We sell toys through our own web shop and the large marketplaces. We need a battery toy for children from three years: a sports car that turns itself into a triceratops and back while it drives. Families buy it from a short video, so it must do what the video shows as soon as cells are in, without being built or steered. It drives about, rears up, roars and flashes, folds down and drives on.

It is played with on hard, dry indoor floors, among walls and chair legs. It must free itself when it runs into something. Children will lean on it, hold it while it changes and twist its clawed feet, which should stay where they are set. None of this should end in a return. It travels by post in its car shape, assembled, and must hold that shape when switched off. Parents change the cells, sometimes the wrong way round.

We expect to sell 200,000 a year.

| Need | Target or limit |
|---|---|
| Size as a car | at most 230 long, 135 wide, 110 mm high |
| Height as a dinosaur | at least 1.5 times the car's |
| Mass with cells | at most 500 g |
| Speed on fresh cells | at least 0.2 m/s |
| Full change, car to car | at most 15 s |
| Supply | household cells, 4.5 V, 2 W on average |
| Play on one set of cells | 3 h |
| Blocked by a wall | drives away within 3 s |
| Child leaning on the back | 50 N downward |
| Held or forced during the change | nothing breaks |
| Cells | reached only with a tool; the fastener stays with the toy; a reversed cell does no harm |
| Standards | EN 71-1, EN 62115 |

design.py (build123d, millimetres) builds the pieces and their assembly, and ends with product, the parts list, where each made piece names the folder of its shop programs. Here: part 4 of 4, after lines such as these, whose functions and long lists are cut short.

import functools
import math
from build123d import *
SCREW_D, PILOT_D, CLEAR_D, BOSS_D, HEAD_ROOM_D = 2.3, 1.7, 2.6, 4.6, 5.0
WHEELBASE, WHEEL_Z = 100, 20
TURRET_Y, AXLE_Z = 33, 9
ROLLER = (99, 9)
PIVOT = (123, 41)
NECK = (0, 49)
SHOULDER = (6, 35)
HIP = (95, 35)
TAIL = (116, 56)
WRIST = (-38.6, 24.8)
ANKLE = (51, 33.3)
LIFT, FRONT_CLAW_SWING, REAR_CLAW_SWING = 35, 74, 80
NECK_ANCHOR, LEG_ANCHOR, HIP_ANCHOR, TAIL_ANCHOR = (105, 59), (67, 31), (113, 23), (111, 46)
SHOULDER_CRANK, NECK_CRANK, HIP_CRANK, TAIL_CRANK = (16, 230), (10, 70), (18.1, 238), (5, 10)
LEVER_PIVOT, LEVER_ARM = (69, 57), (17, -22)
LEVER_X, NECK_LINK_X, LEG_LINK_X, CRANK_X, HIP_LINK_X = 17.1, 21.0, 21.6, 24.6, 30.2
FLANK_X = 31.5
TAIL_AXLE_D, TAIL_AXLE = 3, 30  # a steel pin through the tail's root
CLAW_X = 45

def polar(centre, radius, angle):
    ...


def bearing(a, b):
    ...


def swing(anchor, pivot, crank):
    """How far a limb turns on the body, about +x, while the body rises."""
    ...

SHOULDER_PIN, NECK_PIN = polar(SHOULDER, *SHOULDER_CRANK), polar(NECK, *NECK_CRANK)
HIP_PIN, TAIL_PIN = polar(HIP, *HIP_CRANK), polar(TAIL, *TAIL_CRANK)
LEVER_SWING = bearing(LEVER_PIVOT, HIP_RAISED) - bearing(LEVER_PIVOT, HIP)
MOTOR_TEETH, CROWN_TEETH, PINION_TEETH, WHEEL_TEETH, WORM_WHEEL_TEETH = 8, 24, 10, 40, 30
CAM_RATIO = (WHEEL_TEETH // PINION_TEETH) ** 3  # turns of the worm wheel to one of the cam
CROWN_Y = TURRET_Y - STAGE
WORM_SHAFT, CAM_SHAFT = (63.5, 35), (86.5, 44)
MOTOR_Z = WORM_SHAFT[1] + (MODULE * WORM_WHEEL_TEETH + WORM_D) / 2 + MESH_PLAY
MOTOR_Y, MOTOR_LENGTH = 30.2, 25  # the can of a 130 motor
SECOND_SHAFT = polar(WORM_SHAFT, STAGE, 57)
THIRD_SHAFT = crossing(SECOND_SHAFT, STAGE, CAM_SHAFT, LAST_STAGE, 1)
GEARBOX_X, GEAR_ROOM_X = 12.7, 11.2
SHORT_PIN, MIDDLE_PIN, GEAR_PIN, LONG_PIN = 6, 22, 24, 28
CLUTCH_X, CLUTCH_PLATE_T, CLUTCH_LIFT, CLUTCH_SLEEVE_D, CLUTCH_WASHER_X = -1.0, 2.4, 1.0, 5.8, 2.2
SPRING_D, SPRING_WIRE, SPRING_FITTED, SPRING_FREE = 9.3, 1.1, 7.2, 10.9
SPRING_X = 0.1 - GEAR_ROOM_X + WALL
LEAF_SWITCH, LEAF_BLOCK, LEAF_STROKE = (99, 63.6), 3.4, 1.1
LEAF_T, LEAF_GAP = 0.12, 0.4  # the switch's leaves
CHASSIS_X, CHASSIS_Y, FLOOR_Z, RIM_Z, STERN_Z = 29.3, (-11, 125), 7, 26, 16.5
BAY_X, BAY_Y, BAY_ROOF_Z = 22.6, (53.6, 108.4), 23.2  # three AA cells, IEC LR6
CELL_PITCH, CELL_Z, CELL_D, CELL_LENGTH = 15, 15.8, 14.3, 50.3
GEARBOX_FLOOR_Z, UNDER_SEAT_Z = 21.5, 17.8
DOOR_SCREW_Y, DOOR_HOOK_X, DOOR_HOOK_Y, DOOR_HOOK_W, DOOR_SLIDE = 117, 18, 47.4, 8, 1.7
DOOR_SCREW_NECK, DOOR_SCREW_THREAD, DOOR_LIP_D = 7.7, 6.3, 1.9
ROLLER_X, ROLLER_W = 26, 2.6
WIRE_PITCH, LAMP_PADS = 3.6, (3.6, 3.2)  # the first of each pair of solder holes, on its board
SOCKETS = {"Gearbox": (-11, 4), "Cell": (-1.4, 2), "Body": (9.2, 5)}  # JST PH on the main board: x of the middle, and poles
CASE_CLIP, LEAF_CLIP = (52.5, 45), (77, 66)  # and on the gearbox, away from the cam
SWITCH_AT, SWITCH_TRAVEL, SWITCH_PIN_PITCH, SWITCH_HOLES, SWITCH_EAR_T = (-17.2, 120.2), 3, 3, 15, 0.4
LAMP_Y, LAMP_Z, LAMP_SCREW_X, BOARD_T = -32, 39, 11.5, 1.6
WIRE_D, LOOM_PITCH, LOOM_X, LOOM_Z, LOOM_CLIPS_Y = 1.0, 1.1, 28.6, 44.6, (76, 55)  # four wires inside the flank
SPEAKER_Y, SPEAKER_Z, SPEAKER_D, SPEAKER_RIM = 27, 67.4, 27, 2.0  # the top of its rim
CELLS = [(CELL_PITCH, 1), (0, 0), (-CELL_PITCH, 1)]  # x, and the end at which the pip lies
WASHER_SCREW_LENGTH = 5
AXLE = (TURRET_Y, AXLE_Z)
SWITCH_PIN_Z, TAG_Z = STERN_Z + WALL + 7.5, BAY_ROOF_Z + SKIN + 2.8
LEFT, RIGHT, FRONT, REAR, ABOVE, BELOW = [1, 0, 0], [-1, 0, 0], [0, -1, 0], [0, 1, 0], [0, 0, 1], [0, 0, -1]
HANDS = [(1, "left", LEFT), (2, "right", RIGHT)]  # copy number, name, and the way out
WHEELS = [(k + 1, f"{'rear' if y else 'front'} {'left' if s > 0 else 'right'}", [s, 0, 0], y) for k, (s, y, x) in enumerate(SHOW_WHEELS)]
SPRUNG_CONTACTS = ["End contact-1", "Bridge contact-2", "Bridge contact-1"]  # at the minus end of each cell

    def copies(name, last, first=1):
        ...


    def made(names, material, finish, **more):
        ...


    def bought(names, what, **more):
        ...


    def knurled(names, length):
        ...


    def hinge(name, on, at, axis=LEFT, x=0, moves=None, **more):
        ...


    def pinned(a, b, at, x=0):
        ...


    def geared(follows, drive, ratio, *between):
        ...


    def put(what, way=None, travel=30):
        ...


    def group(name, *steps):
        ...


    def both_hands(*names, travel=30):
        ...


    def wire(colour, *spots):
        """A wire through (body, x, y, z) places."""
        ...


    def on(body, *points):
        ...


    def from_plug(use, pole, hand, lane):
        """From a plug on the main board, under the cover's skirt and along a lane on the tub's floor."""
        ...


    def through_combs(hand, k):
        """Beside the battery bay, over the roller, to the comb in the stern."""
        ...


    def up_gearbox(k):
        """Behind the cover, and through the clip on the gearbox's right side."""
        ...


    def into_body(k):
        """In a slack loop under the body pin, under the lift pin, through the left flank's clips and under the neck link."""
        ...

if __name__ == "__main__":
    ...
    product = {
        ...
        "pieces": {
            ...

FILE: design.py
            **made("Roller, Shoulder link, Tail link", "acetal (POM)", "black plastic"),
            **made("Lift lever left, Lift lever right, Shoulder crank left, Shoulder crank right, Neck pin, Body pin, Drive wheel", "PA6", "black plastic"),
            **made("Pinion, Turret gear, Worm, Second gear, Clutch gear, Cam", "acetal (POM)", "white plastic"),
            **made("Crown gear, Shaft pinion, Worm wheel, Third gear, Clutch plate", "PA6", "white plastic"),
            **made("Clutch hub", "PA6", "white plastic", set=True),
            **made("Tread", "TPE", "black rubber"),
            **made("Stub axle", "cold-heading steel C10C", "nickel"),
            **made("Cam shaft", "free-cutting steel 11SMnPb30", "steel"),
            **made("Clutch spring", "spring steel", "steel"),
            **made("Cell spring", "spring steel", "nickel"),
            **made("End contact, Bridge contact", "spring steel", "nickel"),
            **made("Main board, Lamp board", "FR4", "green plastic"),
            **bought("Tub screw, Case screw, Foot screw, Turret screw, Leaf switch screw, Flank screw, Deck screw, Jaw screw, Frill screw, Tail screw, Shoulder screw, "
                     "Horn screw, Nose screw, Crest screw, Lamp screw", "TAPPING 2.3x8"),
            **bought("Switch screw, Board screw", "TAPPING 2.3x6"),
            **bought("Door screw", f"captive tapping screw {SCREW_D} x {DOOR_SCREW_NECK + DOOR_SCREW_THREAD:g}, necked for {DOOR_SCREW_NECK}", material="steel", finish="nickel", grams=0.45,
                     threads=[{"male": True, "d": SCREW_D, "pitch": -0.9, "from": [0, 0, -DOOR_SCREW_NECK], "to": [0, 0, -DOOR_SCREW_NECK - DOOR_SCREW_THREAD]}]),
            **bought("Lever screw, Anchor screw, Hip link screw, Speaker screw, Crank screw, Hip screw", "washer-head tapping screw PWA 2.3 x 5",
                     material="steel", finish="nickel", grams=0.3, threads=[{"male": True, "d": SCREW_D, "pitch": -0.9, "from": [0, 0, 0], "to": [0, 0, -WASHER_SCREW_LENGTH]}]),
            **bought("Gear pin, Tail anchor pin", f"ISO2338 2x{GEAR_PIN}"),
            **bought("Tail axle", f"ISO2338 {TAIL_AXLE_D}x{TAIL_AXLE}"),
            **knurled("Roller pin", SHORT_PIN),
            **knurled("Turret shaft, Tail link pin", MIDDLE_PIN),
            **knurled("Crown shaft, Drive axle", LONG_PIN),
            **bought("Wrist ring", "ORING 5x1.5"),
            **bought("Ankle ring", "ORING 3x1.5"),
            **bought("Clutch washer", "ISO7089 M5"),
            **bought("Cell", "CELL AA", grams=23),
            **bought("Motor", "DC motor 130, 4.5 V 1.5 W, knurled shaft at both ends", finish="steel", grams=12),
            **bought("Motor rotor", "DC motor 130, 4.5 V 1.5 W, knurled shaft at both ends", finish="steel", grams=5),
            **bought("Capacitor", "ceramic disc capacitor 100 nF 50 V", finish="#c88a3c plastic", grams=0.1),
            **bought("Speaker", "speaker 27 mm 32 ohm 0.5 W", finish="black plastic", grams=4),
            **bought("Switch", "slide switch 1P2T 30 V 2 A, ears 15 mm apart", finish="steel", grams=0.7),
            **bought("Switch slider", "slide switch 1P2T 30 V 2 A, ears 15 mm apart", finish="black plastic", grams=0.1),
            **bought("Leaf switch", f"leaf switch 16 V 0.1 A, plated phosphor bronze leaves {LEAF_T} mm thick", finish="brass", grams=0.3, flexible=True),
            **{f"{use} socket": {"bought": f"JST PH socket B{poles}B-PH-K-S, 2 A", "finish": "white plastic", "grams": 0.07 * poles} for use, (_, poles) in SOCKETS.items()},
            **{f"{use} plug": {"bought": f"JST PH plug PHR-{poles} with crimp contacts, 2 A", "finish": "white plastic", "grams": 0.06 * poles} for use, (_, poles) in SOCKETS.items()},
        },
        "bodies": {
            "chassis": ["Chassis tub-1"],
            "switch": ["Switch slider-1"],
            "rotor": ["Motor rotor-1", "Pinion-1", "Worm-1"],
            "crown shaft": ["Crown shaft-1", "Crown gear-1", "Shaft pinion-1"],
            "turret shaft": ["Turret shaft-1", "Turret gear-1", "Pinion-2"],
            "turret": ["Turret housing-1", "Turret plate-1", *copies("Turret screw", 2)],
            "drive axle": ["Drive axle-1", "Crown gear-2", *copies("Drive wheel", 2), *copies("Tread", 2)],
            "worm wheel": ["Worm wheel-1"],
            "second gear": ["Second gear-1"],
            "third gear": ["Third gear-1"],
            "clutch gear": ["Clutch gear-1"],
            "cam": ["Cam shaft-1", "Cam-1", "Cam-2", "Clutch hub-1", "Clutch spring-1", "Clutch washer-1"],
            "clutch plate": ["Clutch plate-1"],
            "body": ["Flank left-1", "Flank right-1", "Body pin-1", "Neck pin-1", "Tail axle-1", *copies("Flank screw", 4), "Back cover-1", "Speaker-1", *copies("Speaker screw", 4), "Rear deck-1",
                     *copies("Deck screw", 2), *copies("Hip screw", 2)],
            "head": ["Head shell-1", "Jaw-1", *copies("Jaw screw", 2), "Canopy-1", "Nose horn-1", *copies("Brow horn", 2), *copies("Horn screw", 2), "Nose screw-1", "Crest-1", "Crest screw-1", "Frill left-1", "Frill right-1",
                     *copies("Frill screw", 2), "Lamp board-1", *copies("Lamp screw", 2)],
            "tail": ["Tail top-1", "Tail bottom-1", *copies("Tail screw", 5), "Tail link pin-1"],
            "tail link": ["Tail link-1"],
            **{f"{hand} {name}": [copy.format(k=k, hand=hand, next=k + 2) for copy in parts] for k, hand, _ in HANDS for name, parts in {
                "roller": ["Roller-{k}"], "lever": ["Lift lever {hand}-1"], "neck link": ["Neck link-{k}"], "shoulder link": ["Shoulder link-{k}"], "hip link": ["Hip link-{k}", "Hip link screw-{next}"],
                "front leg": ["Front arch {hand}-1", "Shoulder crank {hand}-1", "Shoulder screw-{k}", "Crank screw-{k}", "Stub axle-{k}"], "front claw": ["Front claw left-{k}", "Front claw right-{k}", "Wrist ring-{k}"],
                "rear leg": ["Rear arch {hand}-1", "Ankle ring-{k}", "Stub axle-{next}"], "rear claw": ["Rear claw-{k}", "Ankle pin-{k}"]}.items()},
            **{f"{name} wheel": [f"Wheel ring-{k}", f"Wheel hub-{k}"] for k, name, _, _ in WHEELS},
        },
        "joins": [
            *[[a, b, "press"] for a, others in {
                "Motor rotor-1": ["Pinion-1", "Worm-1"], "Turret shaft-1": ["Turret gear-1", "Pinion-2"], "Drive axle-1": ["Crown gear-2", *copies("Drive wheel", 2)],
                "Crown shaft-1": ["Crown gear-1", "Shaft pinion-1"],
                "Tread-1": ["Drive wheel-1"], "Tread-2": ["Drive wheel-2"], "Cam shaft-1": [*copies("Cam", 2), "Clutch hub-1"], "Chassis tub-1": copies("Roller pin", 2), "Tail link pin-1": ["Tail bottom-1"],
                "Back cover-1": ["Flank left-1", "Flank right-1"]}.items() for b in others],  # the flanks' screws keep the back cover's pegs in
            ["Knob-1", "Exhaust panel-1", "stake"], ["Exhaust panel-1", "Chassis tub-1", "stake"], ["Canopy-1", "Head shell-1", "stake"], ["Clutch hub-1", "Clutch washer-1", "stake"],
            *[pair for k, hand, _ in HANDS for pair in ([f"Front claw left-{k}", f"Front claw right-{k}", "glue"],  # solvent cement on pegs and seam
                                                        [f"Ankle pin-{k}", f"Rear claw-{k}", "stake"], [f"Shoulder crank {hand}-1", f"Front arch {hand}-1", "press"],
                                                        [f"Stub axle-{k}", f"Front arch {hand}-1", "press"], [f"Stub axle-{k + 2}", f"Rear arch {hand}-1", "press"])],
            *[[f"Wheel hub-{k}", f"Wheel ring-{k}", "snap"] for k, *_ in WHEELS],
            *[[contact, "Chassis tub-1", "snap"] for contact in copies("End contact", 2) + copies("Bridge contact", 2)],
            ["Capacitor-1", "Motor-1", "solder"],
            *[[f"Cell spring-{k + 1}", contact, "solder"] for k, contact in enumerate(SPRUNG_CONTACTS)],
            *[pair for use in SOCKETS for pair in ([f"{use} socket-1", "Main board-1", "solder"], [f"{use} plug-1", f"{use} socket-1", "press"])],
        ],

        "joints": [
            hinge("worm wheel", "chassis", WORM_SHAFT),
            hinge("second gear", "chassis", SECOND_SHAFT),
            hinge("third gear", "chassis", THIRD_SHAFT),
            hinge("clutch gear", "chassis", CAM_SHAFT, RIGHT),
            hinge("cam", "chassis", CAM_SHAFT, RIGHT),
            {"name": "clutch", "type": "slide", "on": "cam", "moves": "clutch plate", "at": [CLUTCH_X, *CAM_SHAFT], "axis": RIGHT, "range": [0, CLUTCH_LIFT]},
            hinge("rotor", "chassis", (MOTOR_Y, MOTOR_Z), REAR),
            hinge("crown shaft", "chassis", (CROWN_Y, MOTOR_Z), ABOVE),
            hinge("turret shaft", "chassis", (TURRET_Y, GEARBOX_FLOOR_Z), ABOVE),
            hinge("turret", "chassis", (TURRET_Y, GEARBOX_FLOOR_Z), ABOVE),
            hinge("drive axle", "turret", AXLE),
            hinge("lift", "chassis", PIVOT, RIGHT, moves="body", range=[0, LIFT + 0.5]),
            hinge("neck", "body", NECK, moves="head", range=[0, math.ceil(swing(NECK_ANCHOR, NECK, NECK_CRANK))]),
            hinge("tail", "body", TAIL, RIGHT, range=[0, math.ceil(-swing(TAIL_ANCHOR, TAIL, TAIL_CRANK))]),  # with the lift, 120 degrees against the floor
            hinge("tail link", "chassis", TAIL_ANCHOR),
            *[joint for k, hand, (s, _, _) in HANDS for joint in (
                hinge(f"{hand} roller", "chassis", ROLLER, x=s * ROLLER_X),
                hinge(f"{hand} lever", "chassis", LEVER_PIVOT, x=s * LEVER_X, range=[0, math.ceil(LEVER_SWING)]),
                hinge(f"{hand} neck link", "chassis", NECK_ANCHOR, x=s * NECK_LINK_X),
                hinge(f"{hand} shoulder link", "chassis", LEG_ANCHOR, x=s * LEG_LINK_X),
                hinge(f"{hand} hip link", "chassis", HIP_ANCHOR, x=s * HIP_LINK_X),
                hinge(f"{hand} shoulder", "body", SHOULDER, x=s * FLANK_X, moves=f"{hand} front leg", range=[0, math.ceil(swing(LEG_ANCHOR, SHOULDER, SHOULDER_CRANK))]),
                hinge(f"{hand} hip", "body", HIP, x=s * FLANK_X, moves=f"{hand} rear leg", range=[0, math.ceil(swing(HIP_ANCHOR, HIP, HIP_CRANK))]),
                hinge(f"{hand} front claw", f"{hand} front leg", WRIST, RIGHT, s * CLAW_X, range=[0, FRONT_CLAW_SWING], holds_by=[f"Wrist ring-{k}", f"Front arch {hand}-1"]),
                hinge(f"{hand} rear claw", f"{hand} rear leg", ANKLE, LEFT, s * CLAW_X, range=[0, REAR_CLAW_SWING], holds_by=[f"Ankle ring-{k}", f"Ankle pin-{k}"]))],
            *[hinge(f"{name} wheel", " ".join([*name.split()[::-1], "leg"]), (y, WHEEL_Z), x=way[0] * CLAW_X) for _, name, way, y in WHEELS],
            {"name": "switch", "type": "slide", "on": "chassis", "moves": "switch", "at": [*SWITCH_AT, STERN_Z], "axis": LEFT, "range": [0, SWITCH_TRAVEL], "holds_by": ["Switch-1", "Switch slider-1"]},
        ],
        "stops": [{"joint": "lift", "at": 0, "between": ["Flank left-1", "Chassis tub-1"]}, {"joint": "clutch", "at": CLUTCH_LIFT, "between": ["Clutch plate-1", "Clutch hub-1"]}],
        "loops": [
            pinned("tail link", "tail", TAIL_PIN),
            *[loop for _, hand, (s, _, _) in HANDS for loop in (
                {**pinned(f"{hand} lever", "body", HIP, s * LEVER_X), "type": "slot", "along": [0, *polar((0, 0), 1, bearing(LEVER_PIVOT, HIP))]},
                pinned(f"{hand} neck link", "head", NECK_PIN, s * NECK_LINK_X),
                pinned(f"{hand} shoulder link", f"{hand} front leg", SHOULDER_PIN, s * LEG_LINK_X),
                pinned(f"{hand} hip link", f"{hand} rear leg", HIP_PIN, s * HIP_LINK_X))],
        ],
        "followers": [{"joint": f"{hand} lever", "between": [f"Lift lever {hand}-1", f"Cam-{k}"], "pushed": True} for k, hand, _ in HANDS],
        "couples": [
            geared("second gear", "worm wheel", -PINION_TEETH / WHEEL_TEETH, "Second gear-1", "Worm wheel-1"),
            geared("third gear", "second gear", -PINION_TEETH / WHEEL_TEETH, "Third gear-1", "Second gear-1"),
            geared("clutch gear", "third gear", PINION_TEETH / WHEEL_TEETH, "Clutch gear-1", "Third gear-1"),
            geared("cam", "clutch gear", 1, "Clutch plate-1", "Clutch gear-1"),
            geared("rotor", "worm wheel", WORM_WHEEL_TEETH, "Worm-1", "Worm wheel-1"),  # the worm drives its wheel and can't be driven by it
            geared("crown shaft", "rotor", MOTOR_TEETH / CROWN_TEETH, "Crown gear-1", "Pinion-1"),
            geared("turret shaft", "crown shaft", -PINION_TEETH / WHEEL_TEETH, "Turret gear-1", "Shaft pinion-1"),
            geared("drive axle", "turret shaft", -MOTOR_TEETH / CROWN_TEETH, "Crown gear-2", "Pinion-2"),  # the axle follows the shaft's turn less the turret's
        ],
        "springs": [{"copy": "Clutch spring-1", "from": ["cam", [SPRING_X, *CAM_SHAFT]], "to": ["clutch plate", [SPRING_X + SPRING_FITTED, *CAM_SHAFT]]}],
        "bends": [["Leaf switch-1", "Cam-2"]],
        # One rail: 4.5 V, 1 A from three AA cells, through the slide switch, then a 1.1 A resettable fuse and a reverse guard on the main board. It gives 0.38 A on average, 0.49 A while it roars.
        # The motor has a 0.5 A resettable fuse of its own, which opens when it stalls. The voice chip drives the speaker through a transistor, flashes the lamps and reads the leaf switch.
        "cables": [
            wire("red", *on("chassis", (-CELL_PITCH, BAY_Y[1], TAG_Z), (-15, 110.4, 30.2), (-15.8, 114.5, 31.4), (-17, 119.2, 29.4), (*SWITCH_AT, SWITCH_PIN_Z))),
            wire("red", *from_plug("Cell", 0, -1, 4), *through_combs(-1, 0), *on("chassis", (-24, 117.4, 23), (-20.6, 121.7, 26.4), (-16, 122, 27.6), (SWITCH_AT[0] + SWITCH_PIN_PITCH, SWITCH_AT[1], SWITCH_PIN_Z))),
            wire("black", *from_plug("Cell", 1, 1, 0), *on("chassis", (19.6, 45, 13), (15.4, 50.4, 19.6), (CELL_PITCH, 51.2, 25), (CELL_PITCH, BAY_Y[0], TAG_Z))),
            *[wire(colour, *from_plug("Gearbox", 3 - k, -1, k), *up_gearbox(k), *on("chassis", (-13.1 - 1.1 * k, 53.6 + k, 55.4 + k), (-8.6 + 7 * k, 56.4 + k, 57 + 0.4 * k), (-4 + 8 * k, 53.9, 55.4))) for k, colour in enumerate(("red", "black"))],
            *[wire("white", *from_plug("Gearbox", 1 - k, -1, k + 2), *up_gearbox(k + 2), *on("chassis", (x - 2, 56, 57), (x - 0.6, 63, 63.6), *[(x, LEAF_CLIP[0] + dy, LEAF_CLIP[1]) for dy in (-5, 0, 9)], (x, LEAF_SWITCH[0] - 2.6, 65.4)))
              for k in (0, 1) for x in [-GEARBOX_X - 0.6 - LOOM_PITCH * k]],
            *[wire("yellow", *from_plug("Body", k, 1, k + 1), *into_body(k), *on("body", (15.4, 38 - 1.4 * k, 54), (14.4, 33 - 3 * k, 61), (10, SPEAKER_Y + 2 - 4 * k, SPEAKER_Z - 3.2))) for k in (0, 1)],
            *[wire("blue", *from_plug("Body", k + 3, 1, k + 3), *into_body(k + 2), *on("body", (15 + 1.2 * k, 32, 49), (14.6 + 1.2 * k, 18, 53), (13 + 1.2 * k, 6, 53.6)),
                   *on("head", (5 + 1.2 * k, -6, 52.6), (4.6 + 2 * k, -22, 47.6), (LAMP_PADS[0] + k * WIRE_PITCH, LAMP_Y + LAMP_PADS[1] + 1.2, 44), (LAMP_PADS[0] + k * WIRE_PITCH, LAMP_Y + LAMP_PADS[1], LAMP_Z + BOARD_T))) for k in (0, 1)],
        ],
        "rolls": {"along": FRONT, "wheels": [["drive axle", "Tread-1"], ["drive axle", "Tread-2"], ["left roller", "Roller-1"], ["right roller", "Roller-2"]], "driven_by": "drive axle"},
        "drives": [
            {"joint": "worm wheel", "by": ["Motor-1", "Motor rotor-1"], "rated": 0.008, "peak": 0.03, "speed": 1800},
        ],
        "order": [
            put("Chassis tub-1"),
            *[group(f"sprung contact {k + 1}", put(contact), put(f"Cell spring-{k + 1}", (FRONT, REAR)[end])) for k, (contact, (_, end)) in enumerate(zip(SPRUNG_CONTACTS, CELLS))],
            *[put(name, BELOW) for name in ("@sprung contact 1", "@sprung contact 2", "@sprung contact 3", "End contact-2")],
            put("Switch-1, Switch slider-1", ABOVE),
            put(copies("Switch screw", 2), ABOVE),
            group("exhaust", put("Exhaust panel-1"), put("Knob-1", REAR)),
            put("@exhaust", REAR),
            put(copies("Roller", 2), ABOVE),
            *both_hands("Roller pin-{k}"),
            *[group(f"{hand} drive wheel", put(f"Drive wheel-{k}"), put(f"Tread-{k}", way)) for k, hand, way in HANDS],
            group("axle", put("Drive axle-1"), put("Crown gear-2", LEFT), *both_hands("@{hand} drive wheel")),
            group("turret shaft", put("Turret shaft-1"), put("Turret gear-1", ABOVE)),
            group("turret", put("Turret housing-1"), put("@turret shaft", ABOVE), put("Pinion-2", BELOW), put("@axle", BELOW), put("Turret plate-1", BELOW), put(copies("Turret screw", 2), BELOW)),
            group("motor", put("Motor-1, Motor rotor-1"), put("Pinion-1", FRONT), put("Worm-1", REAR), put("Capacitor-1", ABOVE)),
            group("crown", put("Crown shaft-1"), put("Crown gear-1", ABOVE), put("Shaft pinion-1", BELOW)),
            group("travel gears", put("@turret"), put("@crown", FRONT), put("@motor", ABOVE)),
            group("cam shaft", put("Cam shaft-1"), put("Cam-2", RIGHT)),
            group("clutch", put("Clutch hub-1"), *[put(n, LEFT) for n in ("Clutch spring-1", "Clutch plate-1", "Clutch gear-1", "Clutch washer-1")]),
            *[group(f"{hand} crank", put(f"Shoulder crank {hand}-1"), put(f"Shoulder link-{k}", [-way[0], 0, 0]), put(f"Crank screw-{k}", [-way[0], 0, 0])) for k, hand, way in HANDS],
            group("gearbox", put("Gearbox right-1"), put([*copies("Gear pin", 3), "Tail anchor pin-1"], LEFT), put("@cam shaft", RIGHT, 40), put("@travel gears", LEFT, 40),
                  *[put(n, LEFT) for n in ("@clutch", "Worm wheel-1", "Third gear-1", "Second gear-1", "Tail link-1")],
                  put("Gearbox left-1", LEFT), put(copies("Case screw", 4), LEFT), put("Cam-1", LEFT),
                  put("Leaf switch-1", RIGHT), put("Leaf switch screw-1", RIGHT), *both_hands("Lift lever {hand}-1", "Lever screw-{k}", "@{hand} crank", "Anchor screw-{k}"), put("Body pin-1", LEFT)),
            group("board", put("Main board-1"), put([f"{use} socket-1" for use in SOCKETS], ABOVE)),
            put("@board", ABOVE),
            put(copies("Board screw", 2), ABOVE),
            put("@gearbox", ABOVE, 50),
            put(copies("Foot screw", 4), ABOVE, 60),
            put([f"{use} plug-1" for use in SOCKETS], ABOVE),
            put("Chassis cover-1", ABOVE, 60),
            put(copies("Tub screw", 2), BELOW),
            group("head", put("Head shell-1"), put("Nose horn-1, Crest-1, Canopy-1", ABOVE, 50), put(copies("Brow horn", 2), ABOVE), put([*copies("Horn screw", 2), "Nose screw-1", "Crest screw-1"], BELOW, 80), put("Lamp board-1", BELOW, 50),
                  put(copies("Lamp screw", 2), BELOW, 50), put("Jaw-1", BELOW), put(copies("Jaw screw", 2), BELOW), *both_hands("Frill {hand}-1", "Frill screw-{k}"), put("Neck pin-1", LEFT, 60)),
            put("Neck link-2", RIGHT),
            {"put": ["@head"], "path": [[5.5, 0, 0], [0, -20, 20], [0, 0, 80]]},
            put("Neck link-1", LEFT),
            *both_hands("Anchor screw-{next}", "Hip link-{k}", "Hip link screw-{k}"),
            group("back", put("Back cover-1"), put("Speaker-1", BELOW), put(copies("Speaker screw", 4), BELOW)),
            {"put": ["@back"], "path": [[0, 24, 8], [0, 0, 60]]},
            group("tail", put("Tail top-1"), put("Tail bottom-1", BELOW), put(copies("Tail screw", 5), BELOW)),
            put("@tail", ABOVE, 60),
            put("Tail link pin-1, Tail axle-1", LEFT, 60),
            *both_hands("Flank {hand}-1", "Flank screw-{k}", "Flank screw-{next}", travel=40),
            put("Rear deck-1", REAR),
            *both_hands("Deck screw-{k}"),
            *[group(f"{hand} front leg", put(f"Front arch {hand}-1"), put(f"Wrist ring-{k}", LEFT), put(f"Front claw left-{k}", LEFT), put(f"Front claw right-{k}", RIGHT)) for k, hand, _ in HANDS],
            *[group(f"{hand} rear leg", put(f"Rear arch {hand}-1"), put(f"Ankle ring-{k}", way), put(f"Rear claw-{k}", ABOVE), put(f"Ankle pin-{k}", way)) for k, hand, way in HANDS],
            *both_hands("@{hand} front leg", "Shoulder screw-{k}", "@{hand} rear leg", "Hip screw-{k}", "Hip link screw-{next}"),
            *[put(f"{name}-{k}", way) for k, _, way, _ in WHEELS for name in ("Wheel ring", "Stub axle", "Wheel hub")],
            put(copies("Cell", 3), BELOW),
            {"put": ["Battery door-1"], "path": [[0, DOOR_SLIDE, 0], [0, 0, -20]]},
            put("Door screw-1", BELOW),
        ],
        "show": [{"move": {"switch": SWITCH_TRAVEL}, "seconds": 0.3}, {"light": True, "seconds": 0.2}, {"move": {"turret": 360}, "seconds": 0.7, "steady": True},
                 {"move": {"worm wheel": 180 * CAM_RATIO}, "seconds": 2.5, "steady": True}, {"move": {"worm wheel": 360 * CAM_RATIO}, "seconds": 2.5, "steady": True}],
        "spec": {"grams": 430, "volts": 4.5, "watts": 2, "run_hours": 3,  # the mass with cells is an estimate
                 "loads": [{"on": "Back cover-1", "newtons": 50, "way": BELOW}]},  # a child leans on it
    }
